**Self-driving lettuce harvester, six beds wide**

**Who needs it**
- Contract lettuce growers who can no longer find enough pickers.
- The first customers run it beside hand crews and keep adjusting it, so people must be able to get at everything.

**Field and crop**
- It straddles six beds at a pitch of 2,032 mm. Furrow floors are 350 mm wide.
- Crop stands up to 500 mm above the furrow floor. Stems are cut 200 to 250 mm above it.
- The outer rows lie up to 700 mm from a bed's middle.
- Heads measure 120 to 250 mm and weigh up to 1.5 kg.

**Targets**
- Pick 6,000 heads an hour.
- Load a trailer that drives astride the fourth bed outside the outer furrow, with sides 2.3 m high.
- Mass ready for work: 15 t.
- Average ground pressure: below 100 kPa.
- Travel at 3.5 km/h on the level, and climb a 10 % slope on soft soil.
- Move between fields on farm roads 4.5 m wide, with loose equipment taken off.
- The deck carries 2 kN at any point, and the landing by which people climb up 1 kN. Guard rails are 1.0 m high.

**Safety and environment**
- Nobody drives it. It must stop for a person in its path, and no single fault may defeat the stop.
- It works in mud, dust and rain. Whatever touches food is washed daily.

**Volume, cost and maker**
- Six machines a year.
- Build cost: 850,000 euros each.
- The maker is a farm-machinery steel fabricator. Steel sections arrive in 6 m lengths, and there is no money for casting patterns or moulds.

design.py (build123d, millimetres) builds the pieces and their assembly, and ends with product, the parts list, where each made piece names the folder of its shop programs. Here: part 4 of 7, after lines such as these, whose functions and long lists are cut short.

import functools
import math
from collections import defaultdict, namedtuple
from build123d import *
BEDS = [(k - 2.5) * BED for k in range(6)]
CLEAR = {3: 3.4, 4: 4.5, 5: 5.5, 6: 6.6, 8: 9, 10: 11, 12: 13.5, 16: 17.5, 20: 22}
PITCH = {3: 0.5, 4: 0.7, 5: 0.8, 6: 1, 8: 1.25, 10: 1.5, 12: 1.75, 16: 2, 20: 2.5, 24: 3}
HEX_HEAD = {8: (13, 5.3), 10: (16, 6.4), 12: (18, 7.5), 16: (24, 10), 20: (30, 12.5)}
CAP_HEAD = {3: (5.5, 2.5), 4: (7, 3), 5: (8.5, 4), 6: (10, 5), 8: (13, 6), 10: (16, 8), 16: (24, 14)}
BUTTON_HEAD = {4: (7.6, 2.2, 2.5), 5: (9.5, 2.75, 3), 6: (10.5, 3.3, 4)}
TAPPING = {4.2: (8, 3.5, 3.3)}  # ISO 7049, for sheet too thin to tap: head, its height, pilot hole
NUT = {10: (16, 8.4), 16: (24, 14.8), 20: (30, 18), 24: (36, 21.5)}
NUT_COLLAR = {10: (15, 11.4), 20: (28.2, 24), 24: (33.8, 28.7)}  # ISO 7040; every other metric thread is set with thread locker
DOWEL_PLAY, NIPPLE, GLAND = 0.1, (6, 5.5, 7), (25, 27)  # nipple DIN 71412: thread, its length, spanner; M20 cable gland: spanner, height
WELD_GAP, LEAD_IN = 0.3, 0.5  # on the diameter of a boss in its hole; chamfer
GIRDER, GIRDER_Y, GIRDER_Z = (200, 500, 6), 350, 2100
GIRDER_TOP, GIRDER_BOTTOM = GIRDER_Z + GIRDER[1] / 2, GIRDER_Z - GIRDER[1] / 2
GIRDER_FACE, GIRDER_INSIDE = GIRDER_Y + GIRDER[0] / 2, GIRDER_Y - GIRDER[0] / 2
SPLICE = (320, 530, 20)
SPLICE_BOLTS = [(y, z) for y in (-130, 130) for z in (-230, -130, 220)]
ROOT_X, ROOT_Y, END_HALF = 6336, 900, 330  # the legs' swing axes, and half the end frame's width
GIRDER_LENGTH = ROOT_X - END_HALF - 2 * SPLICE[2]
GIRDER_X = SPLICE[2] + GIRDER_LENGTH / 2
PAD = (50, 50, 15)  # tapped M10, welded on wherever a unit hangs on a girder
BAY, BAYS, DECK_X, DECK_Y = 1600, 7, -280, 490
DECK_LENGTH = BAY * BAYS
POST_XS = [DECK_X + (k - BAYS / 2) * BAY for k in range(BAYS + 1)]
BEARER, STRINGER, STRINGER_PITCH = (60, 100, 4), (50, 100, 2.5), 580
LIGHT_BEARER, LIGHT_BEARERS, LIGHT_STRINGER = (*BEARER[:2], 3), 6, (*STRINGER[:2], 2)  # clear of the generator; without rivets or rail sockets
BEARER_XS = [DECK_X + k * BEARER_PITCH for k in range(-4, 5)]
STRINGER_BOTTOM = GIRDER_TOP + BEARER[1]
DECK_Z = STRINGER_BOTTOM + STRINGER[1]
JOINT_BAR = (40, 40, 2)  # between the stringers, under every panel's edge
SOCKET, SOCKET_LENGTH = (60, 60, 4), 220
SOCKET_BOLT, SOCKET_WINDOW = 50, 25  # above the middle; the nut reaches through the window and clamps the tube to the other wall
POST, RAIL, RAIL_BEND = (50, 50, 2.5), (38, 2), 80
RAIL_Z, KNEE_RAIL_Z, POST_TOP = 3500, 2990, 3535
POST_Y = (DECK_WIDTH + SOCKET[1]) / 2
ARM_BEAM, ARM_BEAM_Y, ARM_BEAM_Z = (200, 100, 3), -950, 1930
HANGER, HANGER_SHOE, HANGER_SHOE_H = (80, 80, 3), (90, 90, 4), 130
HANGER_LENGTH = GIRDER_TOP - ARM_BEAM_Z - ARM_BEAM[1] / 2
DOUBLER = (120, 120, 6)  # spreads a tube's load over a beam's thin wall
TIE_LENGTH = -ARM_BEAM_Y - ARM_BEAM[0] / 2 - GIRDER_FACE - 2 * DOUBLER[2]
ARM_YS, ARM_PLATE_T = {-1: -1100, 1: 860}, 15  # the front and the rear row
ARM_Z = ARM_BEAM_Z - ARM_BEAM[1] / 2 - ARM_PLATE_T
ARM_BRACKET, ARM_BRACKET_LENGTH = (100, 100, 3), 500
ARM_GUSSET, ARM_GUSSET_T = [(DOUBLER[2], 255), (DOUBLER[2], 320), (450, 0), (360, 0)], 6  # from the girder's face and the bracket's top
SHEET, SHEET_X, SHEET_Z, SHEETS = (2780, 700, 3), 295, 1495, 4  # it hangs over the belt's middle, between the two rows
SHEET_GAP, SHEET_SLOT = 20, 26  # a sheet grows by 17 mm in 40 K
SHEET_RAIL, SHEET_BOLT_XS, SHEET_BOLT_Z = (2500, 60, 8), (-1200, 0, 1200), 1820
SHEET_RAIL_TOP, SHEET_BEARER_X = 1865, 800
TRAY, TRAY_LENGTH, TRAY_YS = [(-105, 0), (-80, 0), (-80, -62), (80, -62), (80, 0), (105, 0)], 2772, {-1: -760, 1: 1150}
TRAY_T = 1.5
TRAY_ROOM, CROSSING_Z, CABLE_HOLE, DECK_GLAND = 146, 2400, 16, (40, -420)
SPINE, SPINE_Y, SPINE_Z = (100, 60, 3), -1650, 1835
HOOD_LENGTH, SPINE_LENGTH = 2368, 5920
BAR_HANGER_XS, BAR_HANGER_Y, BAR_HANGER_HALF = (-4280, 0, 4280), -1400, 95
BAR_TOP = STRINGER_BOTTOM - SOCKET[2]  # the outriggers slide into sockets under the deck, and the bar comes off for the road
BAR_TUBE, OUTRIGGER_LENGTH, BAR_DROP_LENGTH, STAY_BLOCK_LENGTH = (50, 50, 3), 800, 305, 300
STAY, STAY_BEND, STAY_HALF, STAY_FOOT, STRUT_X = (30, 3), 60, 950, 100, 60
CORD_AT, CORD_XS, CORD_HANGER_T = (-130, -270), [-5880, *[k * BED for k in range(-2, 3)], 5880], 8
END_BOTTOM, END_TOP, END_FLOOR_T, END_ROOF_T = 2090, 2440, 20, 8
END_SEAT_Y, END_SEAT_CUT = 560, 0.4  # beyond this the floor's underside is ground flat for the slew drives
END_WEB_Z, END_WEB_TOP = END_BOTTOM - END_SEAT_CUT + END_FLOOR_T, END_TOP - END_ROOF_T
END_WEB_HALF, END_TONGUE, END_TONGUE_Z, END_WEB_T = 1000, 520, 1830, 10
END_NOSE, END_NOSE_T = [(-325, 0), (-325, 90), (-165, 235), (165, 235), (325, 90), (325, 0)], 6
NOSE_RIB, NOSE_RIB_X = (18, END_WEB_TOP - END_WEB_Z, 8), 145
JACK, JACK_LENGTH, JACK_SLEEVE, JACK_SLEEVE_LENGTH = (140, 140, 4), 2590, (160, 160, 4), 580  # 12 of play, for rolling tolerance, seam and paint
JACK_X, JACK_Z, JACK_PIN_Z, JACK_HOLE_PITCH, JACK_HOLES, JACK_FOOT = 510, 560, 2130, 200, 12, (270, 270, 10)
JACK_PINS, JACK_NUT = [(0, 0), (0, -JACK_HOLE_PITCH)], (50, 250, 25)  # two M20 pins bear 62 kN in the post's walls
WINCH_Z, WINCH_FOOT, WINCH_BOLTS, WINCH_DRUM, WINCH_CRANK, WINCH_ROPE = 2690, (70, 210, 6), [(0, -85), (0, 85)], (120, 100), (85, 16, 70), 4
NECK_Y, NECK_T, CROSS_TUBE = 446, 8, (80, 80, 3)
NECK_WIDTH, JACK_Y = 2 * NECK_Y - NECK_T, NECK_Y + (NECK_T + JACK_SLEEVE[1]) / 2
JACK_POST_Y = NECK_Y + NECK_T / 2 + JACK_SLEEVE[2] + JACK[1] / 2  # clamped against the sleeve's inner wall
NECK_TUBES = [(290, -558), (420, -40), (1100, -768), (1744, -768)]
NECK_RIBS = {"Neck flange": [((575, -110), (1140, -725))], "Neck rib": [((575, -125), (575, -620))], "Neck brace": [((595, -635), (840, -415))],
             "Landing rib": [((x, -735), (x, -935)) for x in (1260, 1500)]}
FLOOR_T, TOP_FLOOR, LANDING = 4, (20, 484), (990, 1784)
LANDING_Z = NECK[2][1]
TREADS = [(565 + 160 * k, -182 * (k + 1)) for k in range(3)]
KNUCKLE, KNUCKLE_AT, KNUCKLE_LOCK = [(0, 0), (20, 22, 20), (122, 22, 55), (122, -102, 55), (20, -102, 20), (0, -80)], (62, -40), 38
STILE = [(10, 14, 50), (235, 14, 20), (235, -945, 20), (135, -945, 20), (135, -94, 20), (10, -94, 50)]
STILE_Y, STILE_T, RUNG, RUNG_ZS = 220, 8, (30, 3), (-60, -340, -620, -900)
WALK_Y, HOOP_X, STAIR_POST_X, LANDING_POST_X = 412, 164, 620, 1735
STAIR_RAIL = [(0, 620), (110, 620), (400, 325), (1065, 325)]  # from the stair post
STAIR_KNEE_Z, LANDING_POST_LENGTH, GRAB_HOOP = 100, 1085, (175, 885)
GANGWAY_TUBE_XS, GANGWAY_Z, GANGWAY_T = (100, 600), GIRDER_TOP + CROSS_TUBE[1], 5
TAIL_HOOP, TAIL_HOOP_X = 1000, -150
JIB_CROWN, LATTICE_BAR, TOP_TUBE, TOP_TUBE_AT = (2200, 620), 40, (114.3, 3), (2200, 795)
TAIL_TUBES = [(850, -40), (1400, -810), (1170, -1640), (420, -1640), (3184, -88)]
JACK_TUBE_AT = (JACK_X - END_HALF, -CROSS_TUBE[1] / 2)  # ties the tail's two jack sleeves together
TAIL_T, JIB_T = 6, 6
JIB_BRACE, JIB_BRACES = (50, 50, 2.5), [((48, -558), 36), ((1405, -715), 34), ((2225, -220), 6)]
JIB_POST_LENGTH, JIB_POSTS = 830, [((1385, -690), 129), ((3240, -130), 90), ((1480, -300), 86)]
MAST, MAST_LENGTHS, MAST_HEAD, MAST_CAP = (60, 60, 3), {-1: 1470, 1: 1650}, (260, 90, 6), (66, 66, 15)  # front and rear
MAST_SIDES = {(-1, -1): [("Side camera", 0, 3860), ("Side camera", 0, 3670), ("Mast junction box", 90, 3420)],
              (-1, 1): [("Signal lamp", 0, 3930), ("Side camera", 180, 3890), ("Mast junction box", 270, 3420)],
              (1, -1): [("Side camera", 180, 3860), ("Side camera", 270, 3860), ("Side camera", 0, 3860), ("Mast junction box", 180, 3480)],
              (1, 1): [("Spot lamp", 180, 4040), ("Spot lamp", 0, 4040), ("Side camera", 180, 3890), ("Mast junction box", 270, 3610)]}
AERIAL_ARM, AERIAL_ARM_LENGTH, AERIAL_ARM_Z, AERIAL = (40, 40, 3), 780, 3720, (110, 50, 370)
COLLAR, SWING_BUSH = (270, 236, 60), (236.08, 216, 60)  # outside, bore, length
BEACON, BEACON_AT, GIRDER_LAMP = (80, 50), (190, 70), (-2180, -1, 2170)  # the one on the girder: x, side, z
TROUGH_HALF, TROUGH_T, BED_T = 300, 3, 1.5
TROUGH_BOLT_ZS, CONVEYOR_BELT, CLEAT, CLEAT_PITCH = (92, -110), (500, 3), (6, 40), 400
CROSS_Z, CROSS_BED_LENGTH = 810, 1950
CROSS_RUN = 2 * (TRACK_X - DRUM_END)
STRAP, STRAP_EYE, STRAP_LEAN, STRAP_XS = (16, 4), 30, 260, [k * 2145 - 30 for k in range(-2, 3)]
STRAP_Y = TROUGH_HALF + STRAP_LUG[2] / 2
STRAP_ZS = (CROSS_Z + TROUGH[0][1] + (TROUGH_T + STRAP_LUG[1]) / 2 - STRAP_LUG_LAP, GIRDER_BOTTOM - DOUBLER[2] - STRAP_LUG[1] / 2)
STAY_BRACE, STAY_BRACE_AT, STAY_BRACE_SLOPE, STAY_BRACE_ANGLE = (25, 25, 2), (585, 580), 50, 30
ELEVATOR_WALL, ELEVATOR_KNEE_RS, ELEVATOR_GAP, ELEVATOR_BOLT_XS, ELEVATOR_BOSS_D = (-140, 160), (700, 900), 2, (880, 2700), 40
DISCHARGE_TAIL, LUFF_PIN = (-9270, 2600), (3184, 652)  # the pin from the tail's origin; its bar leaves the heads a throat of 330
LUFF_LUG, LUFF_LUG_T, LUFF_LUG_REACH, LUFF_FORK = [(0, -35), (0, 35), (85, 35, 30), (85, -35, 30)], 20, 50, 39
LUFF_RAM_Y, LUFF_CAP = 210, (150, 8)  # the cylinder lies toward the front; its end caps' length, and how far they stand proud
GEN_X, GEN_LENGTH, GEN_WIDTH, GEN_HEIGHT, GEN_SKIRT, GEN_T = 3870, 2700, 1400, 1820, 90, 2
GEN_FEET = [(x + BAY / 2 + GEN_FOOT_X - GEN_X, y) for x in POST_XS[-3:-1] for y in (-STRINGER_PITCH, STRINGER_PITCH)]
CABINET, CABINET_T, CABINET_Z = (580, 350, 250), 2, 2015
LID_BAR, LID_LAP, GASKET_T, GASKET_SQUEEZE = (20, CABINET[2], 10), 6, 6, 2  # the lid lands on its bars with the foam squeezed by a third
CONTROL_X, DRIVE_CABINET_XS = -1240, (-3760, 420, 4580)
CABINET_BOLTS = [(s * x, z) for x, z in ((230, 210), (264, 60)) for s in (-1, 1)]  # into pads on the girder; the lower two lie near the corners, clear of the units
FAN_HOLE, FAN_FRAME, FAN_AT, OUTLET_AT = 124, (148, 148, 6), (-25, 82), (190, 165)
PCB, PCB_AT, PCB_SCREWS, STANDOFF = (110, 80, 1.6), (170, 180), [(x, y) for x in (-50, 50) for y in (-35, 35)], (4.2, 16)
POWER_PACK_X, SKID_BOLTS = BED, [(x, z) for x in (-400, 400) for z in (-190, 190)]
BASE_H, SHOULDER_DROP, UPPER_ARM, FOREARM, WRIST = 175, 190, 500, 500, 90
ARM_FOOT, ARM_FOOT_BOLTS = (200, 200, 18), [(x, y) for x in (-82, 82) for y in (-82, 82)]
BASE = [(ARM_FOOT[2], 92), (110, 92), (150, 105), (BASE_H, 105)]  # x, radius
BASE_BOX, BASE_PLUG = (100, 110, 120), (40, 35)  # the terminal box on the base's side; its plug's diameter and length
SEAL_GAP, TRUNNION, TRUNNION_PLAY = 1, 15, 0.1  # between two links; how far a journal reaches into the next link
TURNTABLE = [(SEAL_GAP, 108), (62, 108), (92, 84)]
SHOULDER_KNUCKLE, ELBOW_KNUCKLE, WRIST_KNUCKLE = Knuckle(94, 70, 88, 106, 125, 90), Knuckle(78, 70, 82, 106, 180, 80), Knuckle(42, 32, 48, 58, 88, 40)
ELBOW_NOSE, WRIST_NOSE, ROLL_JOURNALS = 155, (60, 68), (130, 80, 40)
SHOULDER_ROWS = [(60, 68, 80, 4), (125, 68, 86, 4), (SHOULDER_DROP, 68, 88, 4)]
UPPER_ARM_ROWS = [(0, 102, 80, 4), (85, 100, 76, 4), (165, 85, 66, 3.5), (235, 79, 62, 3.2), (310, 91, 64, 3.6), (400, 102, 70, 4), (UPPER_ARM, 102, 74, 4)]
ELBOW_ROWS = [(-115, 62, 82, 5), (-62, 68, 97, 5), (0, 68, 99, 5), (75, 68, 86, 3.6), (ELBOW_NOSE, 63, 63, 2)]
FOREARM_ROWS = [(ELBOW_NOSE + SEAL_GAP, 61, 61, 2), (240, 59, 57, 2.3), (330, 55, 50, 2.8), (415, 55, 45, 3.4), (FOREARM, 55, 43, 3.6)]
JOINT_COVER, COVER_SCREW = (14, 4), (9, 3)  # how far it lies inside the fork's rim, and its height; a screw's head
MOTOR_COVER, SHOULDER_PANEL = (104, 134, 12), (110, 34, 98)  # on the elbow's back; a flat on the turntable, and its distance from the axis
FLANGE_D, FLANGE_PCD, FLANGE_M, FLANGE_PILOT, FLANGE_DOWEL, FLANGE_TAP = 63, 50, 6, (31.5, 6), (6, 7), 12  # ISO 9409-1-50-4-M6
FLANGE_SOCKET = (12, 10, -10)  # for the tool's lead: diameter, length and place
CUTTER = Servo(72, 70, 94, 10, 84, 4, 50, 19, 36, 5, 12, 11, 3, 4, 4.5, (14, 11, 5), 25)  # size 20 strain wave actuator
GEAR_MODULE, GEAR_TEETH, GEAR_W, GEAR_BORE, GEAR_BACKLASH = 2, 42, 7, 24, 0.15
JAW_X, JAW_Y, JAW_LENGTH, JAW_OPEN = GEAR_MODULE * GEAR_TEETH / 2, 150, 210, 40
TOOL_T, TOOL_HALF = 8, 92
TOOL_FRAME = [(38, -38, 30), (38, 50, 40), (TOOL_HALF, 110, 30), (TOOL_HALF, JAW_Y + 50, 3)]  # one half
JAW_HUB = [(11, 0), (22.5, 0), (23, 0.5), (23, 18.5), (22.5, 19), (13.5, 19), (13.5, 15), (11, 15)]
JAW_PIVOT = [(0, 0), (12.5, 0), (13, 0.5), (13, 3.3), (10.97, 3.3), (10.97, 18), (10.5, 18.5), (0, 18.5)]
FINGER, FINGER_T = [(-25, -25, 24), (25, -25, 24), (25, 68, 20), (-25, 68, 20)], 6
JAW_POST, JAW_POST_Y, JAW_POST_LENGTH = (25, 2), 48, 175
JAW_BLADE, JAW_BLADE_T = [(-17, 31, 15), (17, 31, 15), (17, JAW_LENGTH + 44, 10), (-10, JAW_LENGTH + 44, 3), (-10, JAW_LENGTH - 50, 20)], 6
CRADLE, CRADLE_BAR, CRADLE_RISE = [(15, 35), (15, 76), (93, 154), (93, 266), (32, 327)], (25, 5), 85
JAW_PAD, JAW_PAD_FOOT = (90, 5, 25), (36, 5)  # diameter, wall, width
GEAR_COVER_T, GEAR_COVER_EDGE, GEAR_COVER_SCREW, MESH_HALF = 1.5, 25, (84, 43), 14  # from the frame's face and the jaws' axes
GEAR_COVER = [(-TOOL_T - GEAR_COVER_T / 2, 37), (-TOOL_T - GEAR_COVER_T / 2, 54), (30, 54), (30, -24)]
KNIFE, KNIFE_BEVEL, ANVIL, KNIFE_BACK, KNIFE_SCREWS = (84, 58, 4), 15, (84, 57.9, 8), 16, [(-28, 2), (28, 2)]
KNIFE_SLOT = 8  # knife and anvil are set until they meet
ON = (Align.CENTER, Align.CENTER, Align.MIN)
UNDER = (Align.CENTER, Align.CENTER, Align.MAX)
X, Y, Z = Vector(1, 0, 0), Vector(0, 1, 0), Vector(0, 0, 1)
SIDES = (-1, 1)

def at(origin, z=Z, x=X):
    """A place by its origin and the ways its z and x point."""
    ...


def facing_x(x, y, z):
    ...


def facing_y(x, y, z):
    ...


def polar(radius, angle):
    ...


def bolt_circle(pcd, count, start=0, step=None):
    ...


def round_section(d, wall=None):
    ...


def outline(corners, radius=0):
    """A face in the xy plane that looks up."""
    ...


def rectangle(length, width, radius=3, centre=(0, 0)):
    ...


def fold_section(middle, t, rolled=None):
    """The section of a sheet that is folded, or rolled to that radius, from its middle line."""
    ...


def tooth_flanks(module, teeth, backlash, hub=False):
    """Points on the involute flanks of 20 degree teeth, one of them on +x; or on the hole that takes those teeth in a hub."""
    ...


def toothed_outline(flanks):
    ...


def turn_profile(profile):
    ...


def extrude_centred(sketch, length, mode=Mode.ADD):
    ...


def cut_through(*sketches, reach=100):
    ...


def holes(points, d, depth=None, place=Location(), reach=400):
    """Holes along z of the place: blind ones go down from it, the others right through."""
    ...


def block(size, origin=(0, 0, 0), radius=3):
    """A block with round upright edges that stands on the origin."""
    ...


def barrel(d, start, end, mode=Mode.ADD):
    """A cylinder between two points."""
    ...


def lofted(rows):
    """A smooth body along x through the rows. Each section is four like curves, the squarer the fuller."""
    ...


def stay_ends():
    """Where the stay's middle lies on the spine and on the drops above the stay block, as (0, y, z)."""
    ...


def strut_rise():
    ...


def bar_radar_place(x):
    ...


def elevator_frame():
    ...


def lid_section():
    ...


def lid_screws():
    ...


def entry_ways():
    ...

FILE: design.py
def filter_housing(depth):
    """A louvred front on a thin-walled duct that clips behind the sheet; louvres, mat and rotor are left undrawn"""
    half = FAN_HOLE / 2 - 0.2
    block(FAN_FRAME, (0, 0, -FAN_FRAME[2]))
    block((2 * half, 2 * half, depth), radius=0)
    for s in SIDES:
        extrude_centred(Plane.XZ * outline([(s * (half - 0.5), CABINET_T), (s * (half + 0.8), CABINET_T), (s * (half - 0.5), CABINET_T + 5)]), 20)
    extrude(rectangle(2 * half - 3, 2 * half - 3, 0), depth, mode=Mode.SUBTRACT)
    cut_through(Plane.YZ * outline([(-11, 0), (11, 0), (11, 20), (10, 20), (10, 0.5), (-10, 0.5), (-10, 20), (-11, 20)]))  # each barb is on a tongue


def make_filter_fan():
    with BuildPart() as p:
        filter_housing(57)
    return p.part


def make_outlet_filter():
    with BuildPart() as p:
        filter_housing(24)
    return p.part


def make_earth_stud():
    with BuildPart() as p:
        barrel(6, (0, 0, 0), (0, 0, 20))
        extrude(hexagon(10), 13)
    return p.part


def make_cabinet_lid():
    with BuildPart() as p:
        extrude_centred(fold_section(lid_section(), CABINET_T), CABINET[0] + 2 * LID_BAR[0])
        holes(lid_screws(), CLEAR[5], place=at((0, 0, 0), X, -Z))
    return p.part


def make_lid_gasket():  # closed-cell EPDM
    with BuildPart() as p:
        width, height = CABINET[0] - 0.4, CABINET[2] + 2 * LID_LAP
        extrude(rectangle(width, height, 0, (0, CABINET[2] / 2)), -GASKET_T)
        cut_through(rectangle(width - 30, height - 30, 3, (0, CABINET[2] / 2)))
    return p.part


def make_stop_board():
    with BuildPart() as p:
        block(PCB, radius=0)
        holes(PCB_SCREWS, 3.2)
    return p.part


def make_board_standoff():
    with BuildPart() as p:
        extrude(round_section(STANDOFF[0]), STANDOFF[1])  # self-clinching, of the hardened kind for stainless sheet
        holes([(0, 0)], 3)
    return p.part


def make_power_pack():
    with BuildPart() as p:
        block((1700, 440, 12), radius=10)
        block((660, 420, 480), (0, 0, 12), 20)  # tank
        barrel(320, (330, 0, 200), (850, 0, 200))  # motor, with the pump in the tank
        block((300, 200, 60), (620, 0, 12))
        block((360, 320, 160), (-640, 0, 12), 10)  # cooler
        barrel(110, (-330, 0, 360), (-560, 0, 360))  # filter
        holes(SKID_BOLTS, CLEAR[10], 12, Pos(0, 0, 12))
    return p.part


# ======== Picking arms: bought whole, with their motors, gears and leads inside
def spun(rows):
    """A body of revolution about x through rows of (x, radius)."""
    revolve(outline([(rows[0][0], 0), *rows, (rows[-1][0], 0)]), Axis.X)


def cross_drum(x, radius, half, edge=0, bevel=0, mode=Mode.ADD):
    """A barrel about an axis along y, with rounded or bevelled rims."""
    rim = [(x + radius, half - bevel, 0), (x + radius - bevel, half, 0)] if bevel else [(x + radius, half, edge)]
    revolve(outline([(x, -half), *[(u, -v, r) for u, v, r in rim[::-1]], *rim, (x, half)]), Axis((x, 0, 0), Y), mode=mode)


def knuckle_head(knuckle):
    cross_drum(0, knuckle.head, knuckle.head_y, bevel=knuckle.head / 14)
    cross_drum(0, (knuckle.journal - TRUNNION_PLAY) / 2, knuckle.head_y + TRUNNION)


def knuckle_fork(knuckle, x):
    """Two cheeks round the next link's head, each with a screwed cover."""
    cover, face = knuckle.fork - JOINT_COVER[0], knuckle.fork_y + JOINT_COVER[1]
    cross_drum(x, knuckle.fork, knuckle.fork_y, JOINT_COVER[0] - 2)
    cross_drum(x, cover, face, bevel=JOINT_COVER[1] / 2)
    cross_drum(x, knuckle.throat, knuckle.head_y + SEAL_GAP, mode=Mode.SUBTRACT)
    cross_drum(x, knuckle.journal / 2, knuckle.head_y + TRUNNION + TRUNNION_PLAY, mode=Mode.SUBTRACT)
    for s in SIDES:
        holes(bolt_circle(2 * (cover - COVER_SCREW[0]), 6), *COVER_SCREW, at((x, s * face, 0), Y * s))


def roll_journal(d, x):
    barrel(d - TRUNNION_PLAY, (x - TRUNNION, 0, 0), (x + SEAL_GAP, 0, 0))


def roll_seat(d, x):
    holes([(0, 0)], d, TRUNNION + TRUNNION_PLAY, facing_x(x, 0, 0))


def base_plug():
    return at((ARM_FOOT[2] + BASE_BOX[0] / 2 + 8, BASE_BOX[2], 0), Y)


def flange_socket():
    return at((0, FLANGE_D / 2, FLANGE_SOCKET[2]), Y)


def make_arm_base():
    with BuildPart() as p:
        spun(BASE)
        extrude(Plane.YZ * rectangle(*ARM_FOOT[:2], 16), ARM_FOOT[2])
        extrude(base_plug() * rectangle(*BASE_BOX[:2], 12), -BASE_BOX[2])
        extrude(base_plug() * round_section(BASE_PLUG[0]), BASE_PLUG[1])
        holes(ARM_FOOT_BOLTS, CLEAR[10], place=facing_x(0, 0, 0))
        roll_seat(ROLL_JOURNALS[0], BASE_H)
    return p.part


def make_shoulder():
    with BuildPart() as p:
        spun([(x - SHOULDER_DROP, r) for x, r in TURNTABLE])
        add(Pos(-SHOULDER_DROP, 0, 0) * lofted(SHOULDER_ROWS))
        knuckle_head(SHOULDER_KNUCKLE)
        roll_journal(ROLL_JOURNALS[0], -SHOULDER_DROP)
        wide, high, out = SHOULDER_PANEL
        extrude(Pos(TURNTABLE[1][0] - SHOULDER_DROP - high / 3, 0, out) * rectangle(high, wide), wide, mode=Mode.SUBTRACT)
    return p.part


def make_upper_arm():
    with BuildPart() as p:
        add(lofted(UPPER_ARM_ROWS))
        knuckle_fork(SHOULDER_KNUCKLE, 0)
        knuckle_fork(ELBOW_KNUCKLE, UPPER_ARM)
    return p.part


def make_elbow():
    with BuildPart() as p:
        add(lofted(ELBOW_ROWS))
        knuckle_head(ELBOW_KNUCKLE)
        roll_seat(ROLL_JOURNALS[1], ELBOW_NOSE)
        wide, high, deep = MOTOR_COVER
        back = at((ELBOW_ROWS[0][0] - deep, 0, 0), -X, Y)
        extrude(back * rectangle(wide, high, 22), -deep)
        fillet(p.edges().group_by(Axis.X)[0], deep / 2)
        extrude(back * rectangle(wide - 2 * deep, high / 3, 6), -deep / 2, mode=Mode.SUBTRACT)
        holes([(a * (wide / 2 - 20), b * (high / 2 - 20)) for a in SIDES for b in SIDES], *COVER_SCREW, back)
    return p.part


def make_forearm():
    with BuildPart() as p:
        add(lofted(FOREARM_ROWS))
        knuckle_fork(WRIST_KNUCKLE, FOREARM)
        roll_journal(ROLL_JOURNALS[1], ELBOW_NOSE)
    return p.part


def make_wrist():
    with BuildPart() as p:
        knuckle_head(WRIST_KNUCKLE)
        barrel(WRIST_NOSE[0], (0, 0, 0), (WRIST_NOSE[1], 0, 0))
        roll_seat(ROLL_JOURNALS[2], WRIST_NOSE[1])
    return p.part


def make_tool_flange():
    with BuildPart() as p:
        back = WRIST_NOSE[1] - WRIST
        barrel(FLANGE_D, (0, 0, back + SEAL_GAP), (0, 0, 0))
        chamfer(p.edges().group_by(Axis.Z)[-1], LEAD_IN)
        barrel(ROLL_JOURNALS[2] - TRUNNION_PLAY, (0, 0, back - TRUNNION), (0, 0, 0))
        extrude(flange_socket() * round_section(FLANGE_SOCKET[0]), FLANGE_SOCKET[1], both=True)
        holes([(0, 0)], *FLANGE_PILOT)
        holes(bolt_circle(FLANGE_PCD, 4, 45), FLANGE_M, FLANGE_TAP)
        barrel(FLANGE_DOWEL[0], (0, FLANGE_PCD / 2, 0), (0, FLANGE_PCD / 2, FLANGE_DOWEL[1]))
    return p.part


# ======== Cutting grippers
def servo_sockets(servo):
    """On the actuator's back: one for the leads that pass through its shaft, and one for those to its other neighbour."""
    return [at(way * servo.socket_r - Z * servo.depth, -Z, way.cross(Z)) for way in (Y, -X)]


def servo_case(servo):
    with BuildPart() as p:
        barrel(servo.body, (0, 0, -servo.depth), (0, 0, 0))
        chamfer(p.edges().group_by(Axis.Z)[0], 1)
        barrel(servo.flange, (0, 0, 0), (0, 0, servo.flange_t))
        holes([(0, 0)], servo.bore + 6.1)
        holes(bolt_circle(servo.case_pcd, 4, 45), CLEAR[servo.case_m])
        for x, y in bolt_circle(servo.case_pcd, 2):
            barrel(servo.case_dowel, (x, y, 0), (x, y, -servo.dowel))
        length, width, height = servo.socket
        x, y = length / 2 - 1, width / 2 - 1
        for place in servo_sockets(servo):
            extrude(place * rectangle(length, width, 2), height)
            extrude(place * outline([(-x, -y), (x, -y), (x, y - 2), (x - 2, y), (-x, y)], 1), height, mode=Mode.SUBTRACT)  # the cut corner keys the plug
    return p.part


def servo_output(servo):
    with BuildPart() as p:
        barrel(servo.output, (0, 0, servo.flange_t), (0, 0, servo.height))
        chamfer(p.edges().group_by(Axis.Z)[-1], 0.8)
        barrel(servo.bore + 6, (0, 0, -servo.depth), (0, 0, servo.flange_t))  # hollow shaft
        holes([(0, 0)], servo.bore)
        holes(bolt_circle(servo.output_pcd, 4, 45), servo.output_m, servo.rim, Pos(0, 0, servo.height))
        for x, y in bolt_circle(servo.output_pcd, 2):
            barrel(servo.output_dowel, (x, y, servo.height), (x, y, servo.height + servo.dowel))
    return p.part


def servo_taps(servo):
    return taps(servo.output_m, [(*p, servo.height) for p in bolt_circle(servo.output_pcd, 4, 45)], -Z, servo.rim)


def make_tool_frame():
    with BuildPart() as p:
        extrude(outline(TOOL_FRAME + [(-x, y, r) for x, y, r in TOOL_FRAME[::-1]]), TOOL_T)
        holes(bolt_circle(FLANGE_PCD, 4, 45), CLEAR[FLANGE_M])
        holes([(0, FLANGE_PCD / 2)], FLANGE_DOWEL[0] + DOWEL_PLAY)
        holes([(-JAW_X, JAW_Y)], CUTTER.body + 0.4)
        holes(bolt_circle(CUTTER.case_pcd, 4, 45), CUTTER.case_m, place=Pos(-JAW_X, JAW_Y))
        holes(bolt_circle(CUTTER.case_pcd, 2), CUTTER.case_dowel + DOWEL_PLAY, place=Pos(-JAW_X, JAW_Y))
        holes([(JAW_X, JAW_Y)], CLEAR[8])
        holes(gear_cover_screws(), 4, place=Pos(0, JAW_Y))
    return p.part


def make_jaw_gear():
    with BuildPart() as p:
        extrude(toothed_outline(tooth_flanks(GEAR_MODULE, GEAR_TEETH, GEAR_BACKLASH)), GEAR_W)
        holes(bolt_circle(CUTTER.output_pcd, 2), CUTTER.output_dowel + DOWEL_PLAY)
        holes([(0, 0)], GEAR_BORE)
        holes(bolt_circle(CUTTER.output_pcd, 4, 45), CLEAR[CUTTER.output_m])
    return p.part


def make_jaw_hub():
    with BuildPart() as p:
        turn_profile(JAW_HUB)
        holes(bolt_circle(CUTTER.output_pcd, 4, 45), CUTTER.output_m)
    return p.part


def make_jaw_pivot():  # its screw has room in the frame, to set the gears' backlash
    with BuildPart() as p:
        turn_profile(JAW_PIVOT)
        holes([(0, 0)], 8)
    return p.part


def make_jaw_finger():
    with BuildPart() as p:
        extrude_centred(outline(FINGER), FINGER_T)
        holes([(0, 0)], GEAR_BORE)
        holes(bolt_circle(CUTTER.output_pcd, 4, 45), CLEAR[CUTTER.output_m])
    return p.part


def make_jaw_post():
    with BuildPart() as p:
        extrude_centred(round_section(*JAW_POST), JAW_POST_LENGTH)
    return p.part


def make_jaw_blade():
    with BuildPart() as p:
        extrude_centred(outline(JAW_BLADE), JAW_BLADE_T)
        cut_through(*[rectangle(KNIFE_SLOT, CLEAR[4], 2, (out, JAW_LENGTH + along)) for along, out in KNIFE_SCREWS])
    return p.part


def make_jaw_cradle():
    with BuildPart() as p:
        extrude_centred(fold_section(CRADLE, CRADLE_BAR[1]), CRADLE_BAR[0])
    return p.part


def make_jaw_pad():
    with BuildPart() as p:
        d, wall, width = JAW_PAD
        with BuildSketch():
            Rectangle(*JAW_PAD_FOOT, align=(Align.CENTER, Align.MIN))
            with Locations((0, d / 2 + 1)):
                Circle(d / 2)
                Circle(d / 2 - wall, mode=Mode.SUBTRACT)
        extrude(amount=width / 2, both=True)
    return p.part


def gear_cover_screws():
    return [(s * GEAR_COVER_SCREW[0], GEAR_COVER_SCREW[1]) for s in SIDES]


def make_gear_cover():
    """A shelf between the gears and the head, with a tongue over their mesh."""
    with BuildPart() as p:
        extrude_centred(fold_section(GEAR_COVER, GEAR_COVER_T), 2 * TOOL_HALF)
        cut_through(*[Plane.XZ * rectangle(20, 2 * TOOL_HALF, 0, (GEAR_COVER_EDGE + 10, s * (MESH_HALF + TOOL_HALF))) for s in SIDES])
        holes(gear_cover_screws(), CLEAR[4], 5, at((-TOOL_T, 0, 0), X, -Z))
    return p.part


def make_knife():
    with BuildPart() as p:
        block(KNIFE, (0, KNIFE_BACK - KNIFE[1] / 2, 0), 0)
        split(bisect_by=Plane((0, KNIFE_BACK - KNIFE[1], 0), z_dir=(0, *polar(1, KNIFE_BEVEL - 90))))
        holes(KNIFE_SCREWS, 4)
    return p.part


def make_anvil():
    with BuildPart() as p:
        block(ANVIL, (0, KNIFE_BACK - ANVIL[1] / 2, 0))
        holes(KNIFE_SCREWS, 4)
    return p.part


# ======== Standard fasteners
def hexagon(across_flats):
    return outline(bolt_circle(across_flats / math.cos(math.pi / 6), 6))


def hex_bolt(d, length):
    with BuildPart() as p:
        extrude(hexagon(HEX_HEAD[d][0]), HEX_HEAD[d][1])
        Cylinder(d / 2, length, align=UNDER)
    return p.part


def cap_screw(d, length):
    with BuildPart() as p:
        Cylinder(CAP_HEAD[d][0] / 2, d, align=ON)
        Cylinder(d / 2, length, align=UNDER)
        extrude(Pos(0, 0, d) * hexagon(CAP_HEAD[d][1]), -0.55 * d, mode=Mode.SUBTRACT)
    return p.part


def button_screw(d, length):
    head, height, key = BUTTON_HEAD[d]
    with BuildPart() as p:
        turn_profile([(0, -length), (d / 2, -length), (d / 2, 0), (head / 2, 0), (head / 2, 0.3 * height), (0.33 * head, height), (0, height)])
        extrude(Pos(0, 0, height) * hexagon(key), -0.6 * height, mode=Mode.SUBTRACT)
    return p.part


def tapping_screw(d, length):
    head, height, pilot = TAPPING[d]
    with BuildPart() as p:
        turn_profile([(0, -length), (0.1 * d, -length), (d / 2, 0.8 * d - length), (d / 2, 0), (head / 2, 0), (head / 2, 0.6 * height), (head / 3, height), (0, height)])
        for size in ((d, 0.2 * d), (0.2 * d, d)):
            extrude(Pos(0, 0, height) * rectangle(*size, 0), -height / 2, mode=Mode.SUBTRACT)
    return p.part


def hex_nut(d):
    with BuildPart() as p:
        extrude(hexagon(NUT[d][0]), NUT[d][1])
        holes([(0, 0)], d)
    return p.part


def lock_nut(d):
    with BuildPart() as p:
        extrude(hexagon(NUT[d][0]), NUT[d][1])
        turn_profile([(0, NUT[d][1]), (NUT_COLLAR[d][0] / 2, NUT[d][1]), (NUT_COLLAR[d][0] / 2, NUT_COLLAR[d][1]), (0, NUT_COLLAR[d][1])])
        holes([(0, 0)], d)
    return p.part


def shoulder_screw(d, length, thread, thread_length, neck, neck_length, head, head_height, socket):
    """The shoulder's end lies on z = 0."""
    with BuildPart() as p:
        barrel(head, (0, 0, length), (0, 0, length + head_height))
        chamfer(p.edges().group_by(Axis.Z)[-1], 0.04 * head)
        extrude(Pos(0, 0, length + head_height) * hexagon(d / 2), -socket, mode=Mode.SUBTRACT)
        Cylinder(0.47 * d, length, align=ON)
        Cylinder(d / 2, length - 2, align=ON)
        chamfer(p.edges().group_by(Axis.Z)[0], 0.03 * d)
        Cylinder(neck / 2, neck_length, align=UNDER)
        barrel(thread, (0, 0, -thread_length), (0, 0, -neck_length))
        chamfer(p.edges().group_by(Axis.Z)[0], 0.6 * PITCH[thread])
    return p.part


def shoulder_thread(d, length, thread, thread_length, neck, neck_length, *head):
    return [{"male": True, "d": thread, "pitch": PITCH[thread], "from": [0, 0, -neck_length], "to": [0, 0, -thread_length]}]


def stud(d, pitch, length):
    """The male thread under a bought unit."""
    return [{"male": True, "d": d, "pitch": pitch, "from": [0, 0, 0], "to": [0, 0, -length]}]


def taps(d, mouths, way, depth):
    """The tapped holes of a bought unit."""
    return [{"male": False, "d": d, "pitch": PITCH[d], "from": tuple(Vector(p)), "to": tuple(Vector(p) + way * depth)} for p in mouths]


# ======== Assembly: where each copy lies, what it moves with, what holds it, and when it goes in
PLACES, BODIES, JOINS = defaultdict(list), defaultdict(list, chassis=[]), []
JOINTS, DRIVES, LOOPS, COUPLES, STOPS, TOOLS, CABLES, FRAMES = [], [], [], [], [], [], [], {}
LEGS = {"front left": (-1, -1), "front right": (1, -1), "rear left": (-1, 1), "rear right": (1, 1)}
LANES, FILLED, FREE_WAYS, HERE = dict.fromkeys(SIDES, (0, 0, 0)), defaultdict(int), defaultdict(entry_ways), Location()


def point(frame, p=(0, 0, 0)):
    return [round(v, 4) for v in (frame * Pos(*p)).position]


def direction(frame, way):
    return [round(v, 6) + 0 for v in (frame * Pos(*way)).position - frame.position]


def place_of(copy):
    piece, _, number = copy.rpartition("-")
    return PLACES[piece][int(number) - 1]


def copies(piece, shape):
    return [place * shape for place in PLACES[piece]]


def join(names, others, how):
    """Joins each copy to each of the others; a list among those stands for its nearest copy."""
    for name in names:
        for other in others:
            if not isinstance(other, str):
                other = min(other, key=lambda n: (place_of(n).position - place_of(name).position).length)
            JOINS.append([name, other, how])


class Stage:
    """A sub-assembly: pieces are put in one after another, in its frame and on its body."""

    def __init__(self, name, frame=HERE, body="chassis"):
        self.name, self.steps = name, []
        self.on(body, frame)

    def on(self, body, frame):
        self.body, self.frame = body, frame

    def copy(self, piece, place, body=None):
        PLACES[piece].append(self.frame * place)
        BODIES[body or self.body].append(f"{piece}-{len(PLACES[piece])}")
        return BODIES[body or self.body][-1]

    def step(self, names, way, travel):
        self.steps.append({"put": names, "from": direction(self.frame, way), "travel": travel})

    def via(self, *moves):
        """What was put last comes by several straight moves, given from its place outward."""
        self.steps[-1] = {"put": self.steps[-1]["put"], "path": [direction(self.frame, move) for move in moves]}

    def put(self, piece, places=HERE, way=None, travel=300, body=None, **joins):
        """Puts copies in from that way, or each along its own z."""
        names, by_way = [], defaultdict(list)
        for place in places if isinstance(places, list) else [places]:
            names.append(self.copy(piece, place, body))
            by_way[tuple(direction(place, Z) if way is None else way)].append(names[-1])
        for way, together in by_way.items():
            self.step(together, way, travel)
        for how, others in joins.items():
            join(names, others, how)
        return names

    def fasten(self, piece, place, points, travel=60, body=None):
        return self.put(piece, [place * Pos(*p) for p in points], travel=travel, body=body)

    def unit(self, fixed, moving, way, travel=300):
        """A bought unit: (piece, place, body) of its fixed and of its moving part."""
        names = [self.copy(*fixed), self.copy(*moving)]
        self.step(names, way, travel)
        return names

    def wind(self, piece, body=None):
        name = self.copy(piece, HERE, body)
        self.steps.append({"put": [name], "in_place": "wound"})
        return name

    def add(self, stage, way=None, travel=500, path=None):
        self.steps.append({"group": stage.name, "steps": stage.steps})
        if path:
            self.steps.append({"put": ["@" + stage.name], "path": path})
        else:
            self.step(["@" + stage.name], way, travel)

    def joint(self, name, on, moves, p, axis, limits=None, kind="hinge", **words):
        JOINTS.append({"name": name, "type": kind, "on": on, "moves": moves, "at": point(self.frame, p), "axis": direction(self.frame, axis),
                       **({"range": list(limits)} if limits else {}), **words})

    def loop(self, between, p, axis):
        LOOPS.append({"between": between, "at": point(self.frame, p), "axis": direction(self.frame, axis)})


def drive(joint, by, rated, peak, speed, brake=True):
    DRIVES.append({"joint": joint, "by": by, "rated": rated, "peak": peak, "speed": speed, "brake": brake})


def girder_face(x, side, z=0):
    """On the pads of a girder's outer face: x along it, y out, z up."""
    return at((x, side * (GIRDER_FACE + PAD[2]), z), Z, X * side)


def cabinet_places():
    return [girder_face(CONTROL_X, -1, CABINET_Z)] + [girder_face(x, 1, CABINET_Z) for x in DRIVE_CABINET_XS]


def deck_gland():
    return Vector(POST_XS[-3] + BAY / 2 + DECK_GLAND[0], DECK_Y + DECK_GLAND[1], DECK_Z)


def frame_earth():
    return Vector(deck_gland().X, GIRDER_Y, GIRDER_TOP)


def skid_place(x):
    return girder_face(x, 1, GIRDER_Z) * at((0, 0, 0), Y)


def girder_lamp():
    return girder_face(*GIRDER_LAMP) * at((0, 0, 0), Y, -X)

def build_span(m):
    """Two spliced box girders, and all that is welded to them."""
    girders = {}
    for sy in SIDES:
        girders[sy] = []
        for sx in SIDES:
            g = Stage(f"girder {len(PLACES['Girder']) + 1}", Pos(sx * GIRDER_X, sy * GIRDER_Y, GIRDER_Z))
            girder = g.put("Girder", facing_x(0, 0, 0))
            g.put("Splice plate", [at((s * (GIRDER_LENGTH + SPLICE[2]) / 2, 0, 0), X * s, Y * s) for s in SIDES], weld=girder)
            m.add(g, X * sx)
            girders[sy] += girder
        m.fasten("Bolt M20x65", facing_x(SPLICE[2], sy * GIRDER_Y, GIRDER_Z), SPLICE_BOLTS, 80)
        m.fasten("Lock nut M20", at((-SPLICE[2], sy * GIRDER_Y, GIRDER_Z), -X, -Y), SPLICE_BOLTS)
    front, rear = girders[-1], girders[1]
    places = [facing_y(x, DECK_Y, GIRDER_TOP + BEARER[1] / 2) for x in BEARER_XS]
    bearers = m.put("Light deck bearer", places[:LIGHT_BEARERS], Z, weld=[front, rear]) + m.put("Deck bearer", places[LIGHT_BEARERS:], Z, weld=[front, rear])
    stringers = defaultdict(list)
    for s, under in zip(SIDES, (bearers[:5], bearers[4:])):
        for k in range(-3, 4):
            place = at((DECK_X + s * DECK_LENGTH / 4, DECK_Y + k * STRINGER_PITCH, DECK_Z - STRINGER[1] / 2), X * -s, Y * -s)
            stringers[k] += m.put("Stringer" if k % 3 else "Drilled stringer", place, Z, weld=under)
    edges = [POST_XS[0] + JOINT_BAR[0], *POST_XS[1:-1], POST_XS[-1] - JOINT_BAR[0]]
    for k in range(-3, 3):
        m.put("Joint bar", [facing_y(x, DECK_Y + (k + 0.5) * STRINGER_PITCH, DECK_Z - JOINT_BAR[1] / 2) for x in edges], Z, weld=[stringers[k], stringers[k + 1]])
    for s in SIDES:
        m.put("Post socket", [post_socket(x, s) for x in POST_XS], Y * s, weld=[stringers[3 * s]])
    for k in (-3, -2):
        m.put("Post socket", bar_sockets(k), -Y, weld=[stringers[k]])
    m.put("Generator foot", [Pos(GEN_X + x, DECK_Y + y, DECK_Z) for x, y in GEN_FEET], weld=[stringers[-1] + stringers[1]])

    for k in range(1, len(BEARER_XS), 2):
        m.put("Cable tray", [facing_x(BEARER_XS[k], y, GIRDER_TOP - TRAY_T / 2) for y in TRAY_YS.values()], -Z, weld=bearers[k - 1:k + 2])
    hangers = [m.put("Beam hanger", Pos(x, ARM_BEAM_Y, GIRDER_TOP - HANGER_LENGTH), -Z, weld=[b])[0] for x, b in zip(BEARER_XS, bearers)]
    play = (HANGER_SHOE[1] - HANGER[1]) / 2 - HANGER_SHOE[2]
    shoes = m.put("Hanger shoe", [Pos(x, ARM_BEAM_Y - play, GIRDER_TOP - HANGER_LENGTH) for x in BEARER_XS], -Z, weld=[hangers])
    roots = [facing_y(x, -GIRDER_FACE, ARM_BEAM_Z) for x in BEARER_XS]
    ties = m.put("Beam tie", [p * Pos(0, 0, DOUBLER[2]) for p in roots], -Z, weld=[m.put("Doubler plate", roots, -Z, weld=[front])])
    ties = m.put("Doubler plate", [p * Pos(0, 0, DOUBLER[2] + TIE_LENGTH) for p in roots], -Z, weld=[ties])
    beams = [m.put("Arm beam", facing_x(DECK_X + s * DECK_LENGTH / 4, ARM_BEAM_Y, ARM_BEAM_Z), -Z, weld=hangers[half] + shoes[half] + ties[half])[0]
             for s, half in zip(SIDES, (slice(5), slice(4, 9)))]
    m.put("Arm plate", [arm_place(x, -1) for x in BEDS], -Z, weld=[beams])
    seat = ARM_Z + ARM_PLATE_T
    brackets = m.put("Arm bracket", [at((x, GIRDER_FACE, seat + ARM_BRACKET[1] / 2), Y) for x in BEDS], weld=[rear])
    heads = m.put("Doubler plate", [at((x, GIRDER_FACE, seat + ARM_BRACKET[1] + (ARM_GUSSET[0][1] + ARM_GUSSET[1][1]) / 2), Y) for x in BEDS], weld=[rear])
    m.put("Arm gusset", [facing_x(x, GIRDER_FACE, seat + ARM_BRACKET[1]) for x in BEDS], Y, weld=[heads, brackets])
    m.put("Arm plate", [arm_place(x, 1) for x in BEDS], -Z, weld=[brackets])
    for k in range(SHEETS):
        xs = [sheet_place(k, 0).position.X + s * SHEET_BEARER_X for s in SIDES]
        ends = [m.put("Doubler plate", [at((x, s * GIRDER_INSIDE, SHEET_RAIL_TOP + DOUBLER[1] / 2), Y * -s) for x in xs], -Z, weld=[girders[s]]) for s in SIDES]
        pair = m.put("Sheet bearer", [facing_y(x, 0, SHEET_RAIL_TOP + JOINT_BAR[1] / 2) for x in xs], -Z, weld=ends)
        m.put("Sheet rail", sheet_place(k, SHEET_RAIL_TOP - SHEET_RAIL[1] / 2) * Pos(0, 0, -SHEET_RAIL[2]), -Z, weld=pair)
    eyes = [(strap_ends(x, s)[1], s) for x in STRAP_XS for s in SIDES]
    seats = m.put("Doubler plate", [at((p.X, s * GIRDER_Y, GIRDER_BOTTOM), -Z) for p, s in eyes], weld=[front + rear])
    m.put("Strap lug", [at(p, Y * s) for p, s in eyes], -Z, weld=[seats])
    m.put("Mounting pad", Pos(frame_earth()), weld=rear[1:])
    m.put("Bolt M10x12", Pos(frame_earth() + Z * PAD[2]))  # the frame's earth; the lug under its head is left off
    pads = [c * at((x, 0, z), Y) for c in cabinet_places() for x, z in CABINET_BOLTS]
    pads += [skid_place(POWER_PACK_X) * Pos(*p) for p in SKID_BOLTS] + [girder_lamp()]
    m.put("Mounting pad", [p * Pos(0, 0, -PAD[2]) for p in pads], weld=[front + rear])
    start = BEARER_XS[-1] + BEARER[0] / 2
    tubes = m.put("Cross tube", [facing_y(start + x, 0, GIRDER_TOP + CROSS_TUBE[1] / 2) for x in GANGWAY_TUBE_XS], Z, weld=[front, rear])
    m.put("Gangway", Pos(start, 0, GANGWAY_Z), X, weld=tubes + bearers[-1:])


def build_camera_bar(m):
    bar, spine = Stage("camera bar"), Stage("camera spine", facing_x(0, SPINE_Y, SPINE_Z))
    spines = spine.put("Left spine", Pos(0, 0, -SPINE_LENGTH / 2))
    spines += spine.put("Right spine", Pos(0, 0, SPINE_LENGTH / 2), weld=spines[:1])
    spine.put("Cord hanger", [Pos(0, 0, x) for x in CORD_XS], -Y, weld=[spines])
    foot, apex = stay_ends()
    drops, struts = [], []
    for x in BAR_HANGER_XS:
        xs, top = [x + s * BAR_HANGER_HALF for s in SIDES], BAR_TOP - BAR_TUBE[1]
        face = BAR_HANGER_Y - BAR_TUBE[0] / 2
        outriggers = bar.put("Bar outrigger", [facing_y(u, face, top + BAR_TUBE[1] / 2) for u in xs])
        drops.append(bar.put("Bar drop", [Pos(u, BAR_HANGER_Y, top) for u in xs], -Z, weld=[outriggers]))
        stay_block = bar.put("Stay block", facing_x(x, BAR_HANGER_Y, apex.Z - BAR_TUBE[1]), -Z, weld=drops[-1])
        cross_bar = bar.put("Stay block", facing_x(x, face - BAR_TUBE[0] / 2, top + BAR_TUBE[1] / 2), -Y, weld=outriggers)
        bar.put("Radar bracket", bar_radar_place(x), weld=cross_bar)
        middle = Vector(x, face - strut_rise() / 2, apex.Z - BAR_TUBE[1] - strut_rise() / 2)
        struts += bar.put("Bar strut", [at(middle + X * (s * STRUT_X), Y + Z, Z - Y) for s in SIDES], -Y, weld=stay_block)
    bar.add(spine, -Z)
    join(struts, [spines], "weld")
    for x, pair in zip(BAR_HANGER_XS, drops):
        stay = bar.put("Bar stay", at(foot + X * x, apex - foot), -Y, weld=pair + ([spines] if x else spines))
        bar.put("Stay plug", [at(foot + X * (x + s * (STAY_HALF + STAY_FOOT)), X * s, Y) for s in SIDES], travel=40, press=stay)
    m.add(bar, -Y, OUTRIGGER_LENGTH)
    bolt_sockets(m, bar_sockets(-3))


def sheet_place(k, z):
    return facing_y(SHEET_X + (k - (SHEETS - 1) / 2) * (SHEET[0] + SHEET_GAP), SHEET[2] / 2, z)


def post_socket(x, side):
    play = (SOCKET[0] - POST[0]) / 2 - SOCKET[2]
    return at((x + side * play, DECK_Y + side * POST_Y, DECK_Z - SOCKET_LENGTH / 2), Z, X * -side)


def bar_sockets(stringer):
    return [at((x + s * BAR_HANGER_HALF, DECK_Y + stringer * STRINGER_PITCH, STRINGER_BOTTOM - SOCKET[0] / 2), Y, Z) for x in BAR_HANGER_XS for s in SIDES]


def bolt_sockets(m, sockets):
    m.put("Bolt M10x70", [p * facing_x(SOCKET[0] / 2, 0, SOCKET_BOLT) for p in sockets], travel=120)
    m.put("Lock nut M10", [p * at((SOCKET[0] / 2 - SOCKET[2] - POST[0], 0, SOCKET_BOLT), -X, Y) for p in sockets], travel=80)


def arm_place(x, side):
    """Under an arm's plate, with y toward the conveyor."""
    return at((x, ARM_YS[side], ARM_Z), Z, X * -side)


def strap_ends(x, side):
    return Vector(x, side * STRAP_Y, STRAP_ZS[0]), Vector(x - side * STRAP_LEAN, side * STRAP_Y, STRAP_ZS[1])


def build_end(m, sx):
    """An end frame, with the stair neck on the right and the conveyor tail on the left."""
    frame = at((sx * ROOT_X, 0, 0), Z, X * sx)
    e = Stage("right end" if sx > 0 else "left end", frame)
    floor = e.put("End floor", Pos(0, 0, END_BOTTOM - END_SEAT_CUT))
    webs = e.put("Inner web", facing_x(-END_HALF, 0, END_WEB_Z), -X, weld=floor)
    webs += e.put("Outer web", facing_x(END_HALF - END_WEB_T, 0, END_WEB_Z), weld=floor)
    e.put("Belly plate", facing_x(SPLICE[2] - END_HALF, 0, END_BOTTOM - END_SEAT_CUT), -Z, weld=floor + webs)
    noses = e.put("End nose", [at((0, s * END_WEB_HALF, END_WEB_Z), Z, X * s) for s in SIDES], travel=400, weld=floor + webs)
    y = END_WEB_HALF + END_NOSE[2][1] + (END_NOSE_T + NOSE_RIB[0]) / 2
    e.put("Nose rib", [facing_x(a * NOSE_RIB_X, b * y, END_WEB_Z + NOSE_RIB[1] / 2) for a in SIDES for b in SIDES], Z, 400, weld=[noses])
    roof = e.put("End roof", Pos(0, 0, END_WEB_TOP), weld=webs + noses)
    collars = e.put("Post collar", [Pos(0, s * ROOT_Y, END_TOP) for s in SIDES], weld=roof)
    e.on("chassis", HERE)
    for sy, (pole, top) in zip(SIDES, (("Mast", "Mast head"), ("Tall mast", "Mast cap"))):
        mast = e.put(pole, mast_place(sx, sy, END_TOP), weld=roof)
        e.put(top, mast_place(sx, sy, END_TOP + MAST_LENGTHS[sy]), weld=mast)
        e.put("Mounting pad", [mast_side(sx, sy, bearing, z) * Pos(0, 0, -PAD[2]) for piece, bearing, z in MAST_SIDES[sx, sy]], travel=40, weld=mast)
    if sx > 0:
        e.put("Aerial arm", mast_place(sx, 1, AERIAL_ARM_Z) * facing_x(MAST[0] / 2, 0, 0), weld=mast)

    e.on("chassis", frame * Pos(END_HALF, 0, END_WEB_TOP))
    plates = e.put("Neck plate" if sx > 0 else "Tail plate", [facing_y(0, s * NECK_Y, 0) for s in SIDES], X, weld=webs[1:])
    if sx > 0:
        build_stair(e, plates)
    else:
        jibs = e.put("Jib plate", [facing_y(0, s * (NECK_WIDTH + JIB_T) / 2, 0) for s in SIDES], Z, 500, weld=[plates])
        tubes = [e.put("Cross tube", facing_y(x, 0, z), Z, 400, weld=plates if k < 4 else jibs)[0] for k, (x, z) in enumerate(TAIL_TUBES)]
        e.put("Top tube", facing_y(TOP_TUBE_AT[0], 0, TOP_TUBE_AT[1]), Z, 200, weld=jibs)
        for x, holders in zip(ELEVATOR_BOLT_XS, (plates, jibs)):
            places = [at((x, s * TROUGH_HALF, TROUGH_BOLT_ZS[0]), Y * -s) for s in SIDES]
            e.put("Elevator boss", [e.frame.inverse() * elevator_frame() * p for p in places], weld=[holders])
        e.put("Luff boss", [at((LUFF_PIN[0], s * (NECK_WIDTH / 2 + JIB_T), LUFF_PIN[1]), Y * s) for s in SIDES], weld=[jibs])
        for s, piece in zip(SIDES, ("Luff lug", "Luff cheek")):
            e.put(piece, at((TAIL_TUBES[-1][0] + CROSS_TUBE[0] / 2, LUFF_RAM_Y - s * LUFF_FORK / 2, TAIL_TUBES[-1][1]), -Y), X, weld=tubes[-1:])
    x, z, sleeves = JACK_X - END_HALF, JACK_PIN_Z - END_WEB_TOP, []
    for s in SIDES:
        sleeves += e.put("Jack sleeve", at((x, s * JACK_Y, z), Z, X * -s), Y * s, weld=[plates])
        e.put("Mounting pad", at((x, s * (JACK_Y + JACK_SLEEVE[1] / 2), z + JACK_HOLE_PITCH / 2), Y * s), weld=sleeves[-1:])
        e.put("Jack nut plate", at((x, s * NECK_WIDTH / 2, z), Y * -s, X * s), travel=100, weld=[plates])
    if sx < 0:
        brace_jib(e, plates, jibs)
        e.put("Cross tube", facing_y(JACK_TUBE_AT[0], 0, JACK_TUBE_AT[1]), Z, 400, weld=plates)
        feet = e.put("Doubler plate", [Pos(TAIL_HOOP_X, s * WALK_Y, END_ROOF_T) for s in SIDES], weld=roof)
        e.put("Tail hoop", [Pos(TAIL_HOOP_X, s * WALK_Y, END_ROOF_T + DOUBLER[2]) for s in SIDES], weld=[feet] + tubes[:1])
    for s in SIDES:
        guide = e.put("Jack guide", Pos(x, s * JACK_Y, z + JACK_SLEEVE_LENGTH / 2), weld=[sleeves])
        e.put("Mounting pad", [facing_x(x + JACK_SLEEVE[0] / 2, s * JACK_Y, WINCH_Z - END_WEB_TOP) * Pos(*p) for p in WINCH_BOLTS], travel=40, weld=guide)
    m.add(e, X * sx)

    m.on("chassis", frame)
    for s in SIDES:
        m.fasten("Bolt M20x45", at((-END_HALF - SPLICE[2], s * GIRDER_Y, GIRDER_Z), -X, -Y), SPLICE_BOLTS)
        m.put("Swing bush", Pos(0, s * ROOT_Y, END_TOP), press=[collars])
        m.put("Grease nipple", facing_x(COLLAR[0] / 2, s * ROOT_Y, END_TOP + COLLAR[2] / 2), travel=30)
        jack = Stage(f"jack {len(PLACES['Jack post']) + 1}", frame * Pos(JACK_X, s * JACK_POST_Y, JACK_Z))
        jack.put("Jack post", weld=jack.put("Jack foot", Pos(0, 0, -JACK_FOOT[2])))
        m.add(jack, -Z, 1400)
        m.fasten("Bolt M20x200", at((JACK_X, s * (JACK_Y + JACK_SLEEVE[1] / 2), JACK_PIN_Z), Y * s, X * -s), JACK_PINS, 220)
        m.put("Bolt M10x45", at((JACK_X, s * (JACK_POST_Y + JACK[1] / 2 + 45), JACK_PIN_Z + JACK_HOLE_PITCH / 2), Y * s))
        winch = facing_x(JACK_X + JACK_SLEEVE[0] / 2 + PAD[2], s * JACK_Y, WINCH_Z)
        m.put("Jack winch", winch, travel=40)
        m.fasten("Bolt M10x20", winch * Pos(0, 0, WINCH_FOOT[2]), WINCH_BOLTS, 30)
        cable(WINCH_ROPE, on("chassis", (0, -WINCH_DRUM[0] / 4, 30), (0, JACK_Z - WINCH_Z, 30), frame=frame * winch), finish="stainless steel")
    m.on("chassis", HERE)
    return roof


def brace_jib(e, plates, jibs):
    ways = (Vector(70, 0, 1400), X * 800, Z * -800)  # the first comes down past the roof's edge
    for ((x, z), slope), s, ends, way in zip(JIB_BRACES, (-1, 1, -1), (plates, [plates[0], jibs[1]], jibs), ways):
        run = Vector(direction(Rot(0, -slope, 0), X))
        e.put("Jib brace", at(Vector(x, 0, z) + run * (NECK_WIDTH / 2), run + Y * s, run - Y * s), way.normalized(), round(way.length), weld=ends)
    for ((x, z), slope), holders, t in zip(JIB_POSTS, (plates, jibs, jibs), (NECK_T, JIB_T, JIB_T)):
        for s, holder in zip(SIDES, holders):
            e.put("Jib post", Pos(x, s * ((NECK_WIDTH + JIB_BRACE[1]) / 2 + t), z) * Rot(0, 90 - slope, 0), Y * s, weld=[holder])


def build_stair(e, plates):
    tubes = e.put("Cross tube", [facing_y(x, 0, z) for x, z in NECK_TUBES], Z, 700, weld=plates)
    drum = (CROSS_RUN / 2 - ROOT_X - END_HALF, CROSS_Z - END_WEB_TOP)
    stays = e.put("Conveyor stay", [facing_y(drum[0], s * (TROUGH_HALF + TAIL_T / 2), drum[1]) for s in SIDES], -Z, weld=tubes[:1])
    middle = Pos(drum[0] + STAY_BRACE_AT[0], 0, drum[1] + STAY_BRACE_AT[1]) * Rot(0, -STAY_BRACE_SLOPE, 0)
    e.put("Stay brace", middle * Rot(0, 0, STAY_BRACE_ANGLE) * at((0, 0, 0), X, -Y), direction(middle, -Z), 150, weld=stays)
    treads = e.put("Stair tread", [facing_y(x, 0, z) for x, z in TREADS], X, weld=plates)
    top = e.put("Top floor", Pos(sum(TOP_FLOOR) / 2, 0, 0), weld=plates + tubes[1:2])
    landing = e.put("Landing floor", Pos(sum(LANDING) / 2, 0, LANDING_Z), weld=tubes[2:])
    e.put("Ladder knuckle", [facing_y(LANDING[1], s * (STILE_Y + STILE_T), LANDING_Z) for s in SIDES], X, weld=tubes[3:])
    e.put("Mounting pad", e.frame.inverse() * height_sensor() * Pos(0, 0, -PAD[2]), weld=plates[:1])
    tops = []
    for s in SIDES:
        for piece, ribs in NECK_RIBS.items():
            ends = [[Vector(x, s * (NECK_Y + NECK_T / 2), z) for x, z in rib] for rib in ribs]
            e.put(piece, [at((a + b) / 2, (b - a).cross(Y * s), b - a) for a, b in ends], Y * s, weld=[plates])
        y, face = s * WALK_Y, STAIR_POST_X + POST[0] / 2
        posts = e.put("Stair post", Pos(STAIR_POST_X, y, TREADS[0][1]), weld=treads[:1])
        posts += e.put("Landing post", Pos(LANDING_POST_X, y, LANDING_Z + FLOOR_T), weld=landing)
        tops += zip(posts, (Pos(STAIR_POST_X, y, POST_TOP - END_WEB_TOP), Pos(LANDING_POST_X, y, LANDING_Z + FLOOR_T + LANDING_POST_LENGTH)))
        hoop = e.put("Stair hoop", Pos(HOOP_X, y, FLOOR_T), weld=top + posts[:1])
        e.put("Hoop knee bar", facing_y(HOOP_X + RAIL[0] / 2, y, KNEE_RAIL_Z - END_WEB_TOP), Y * s, weld=hoop + posts[:1])
        e.put("Stair rail", Pos(face, y, STAIR_RAIL[0][1]), Y * s, weld=posts)
        e.put("Stair knee bar", facing_y(face, y, STAIR_KNEE_Z), Y * s, weld=posts)
        e.put("Grab hoop", at((LANDING_POST_X + POST[0] / 2, y, STAIR_RAIL[-1][1]), X, -Z), weld=posts[1:])
    for post, place in tops:
        e.put("Post cap", place, travel=40, press=[post])


def build_ladder(m):
    frame = Pos(ROOT_X + END_HALF + LANDING[1], 0, END_WEB_TOP + LANDING_Z)
    ladder = Stage("ladder", frame)
    stiles = ladder.put("Ladder stile", [facing_y(0, s * STILE_Y, 0) for s in SIDES], X)
    ladder.put("Ladder rung", [facing_y((STILE[2][0] + STILE[3][0]) / 2, 0, z) for z in RUNG_ZS], X, weld=stiles)
    m.add(ladder, X)
    for bolt, nut, rise in (("Bolt M20x45", "Lock nut M20", 0), ("Bolt M10x30", "Lock nut M10", KNUCKLE_LOCK)):
        for piece, y, way in ((bolt, STILE_Y + 1.5 * STILE_T, 1), (nut, STILE_Y - STILE_T / 2, -1)):
            m.put(piece, [frame * at((KNUCKLE_AT[0], s * y, KNUCKLE_AT[1] + rise), Y * (s * way)) for s in SIDES], travel=60)
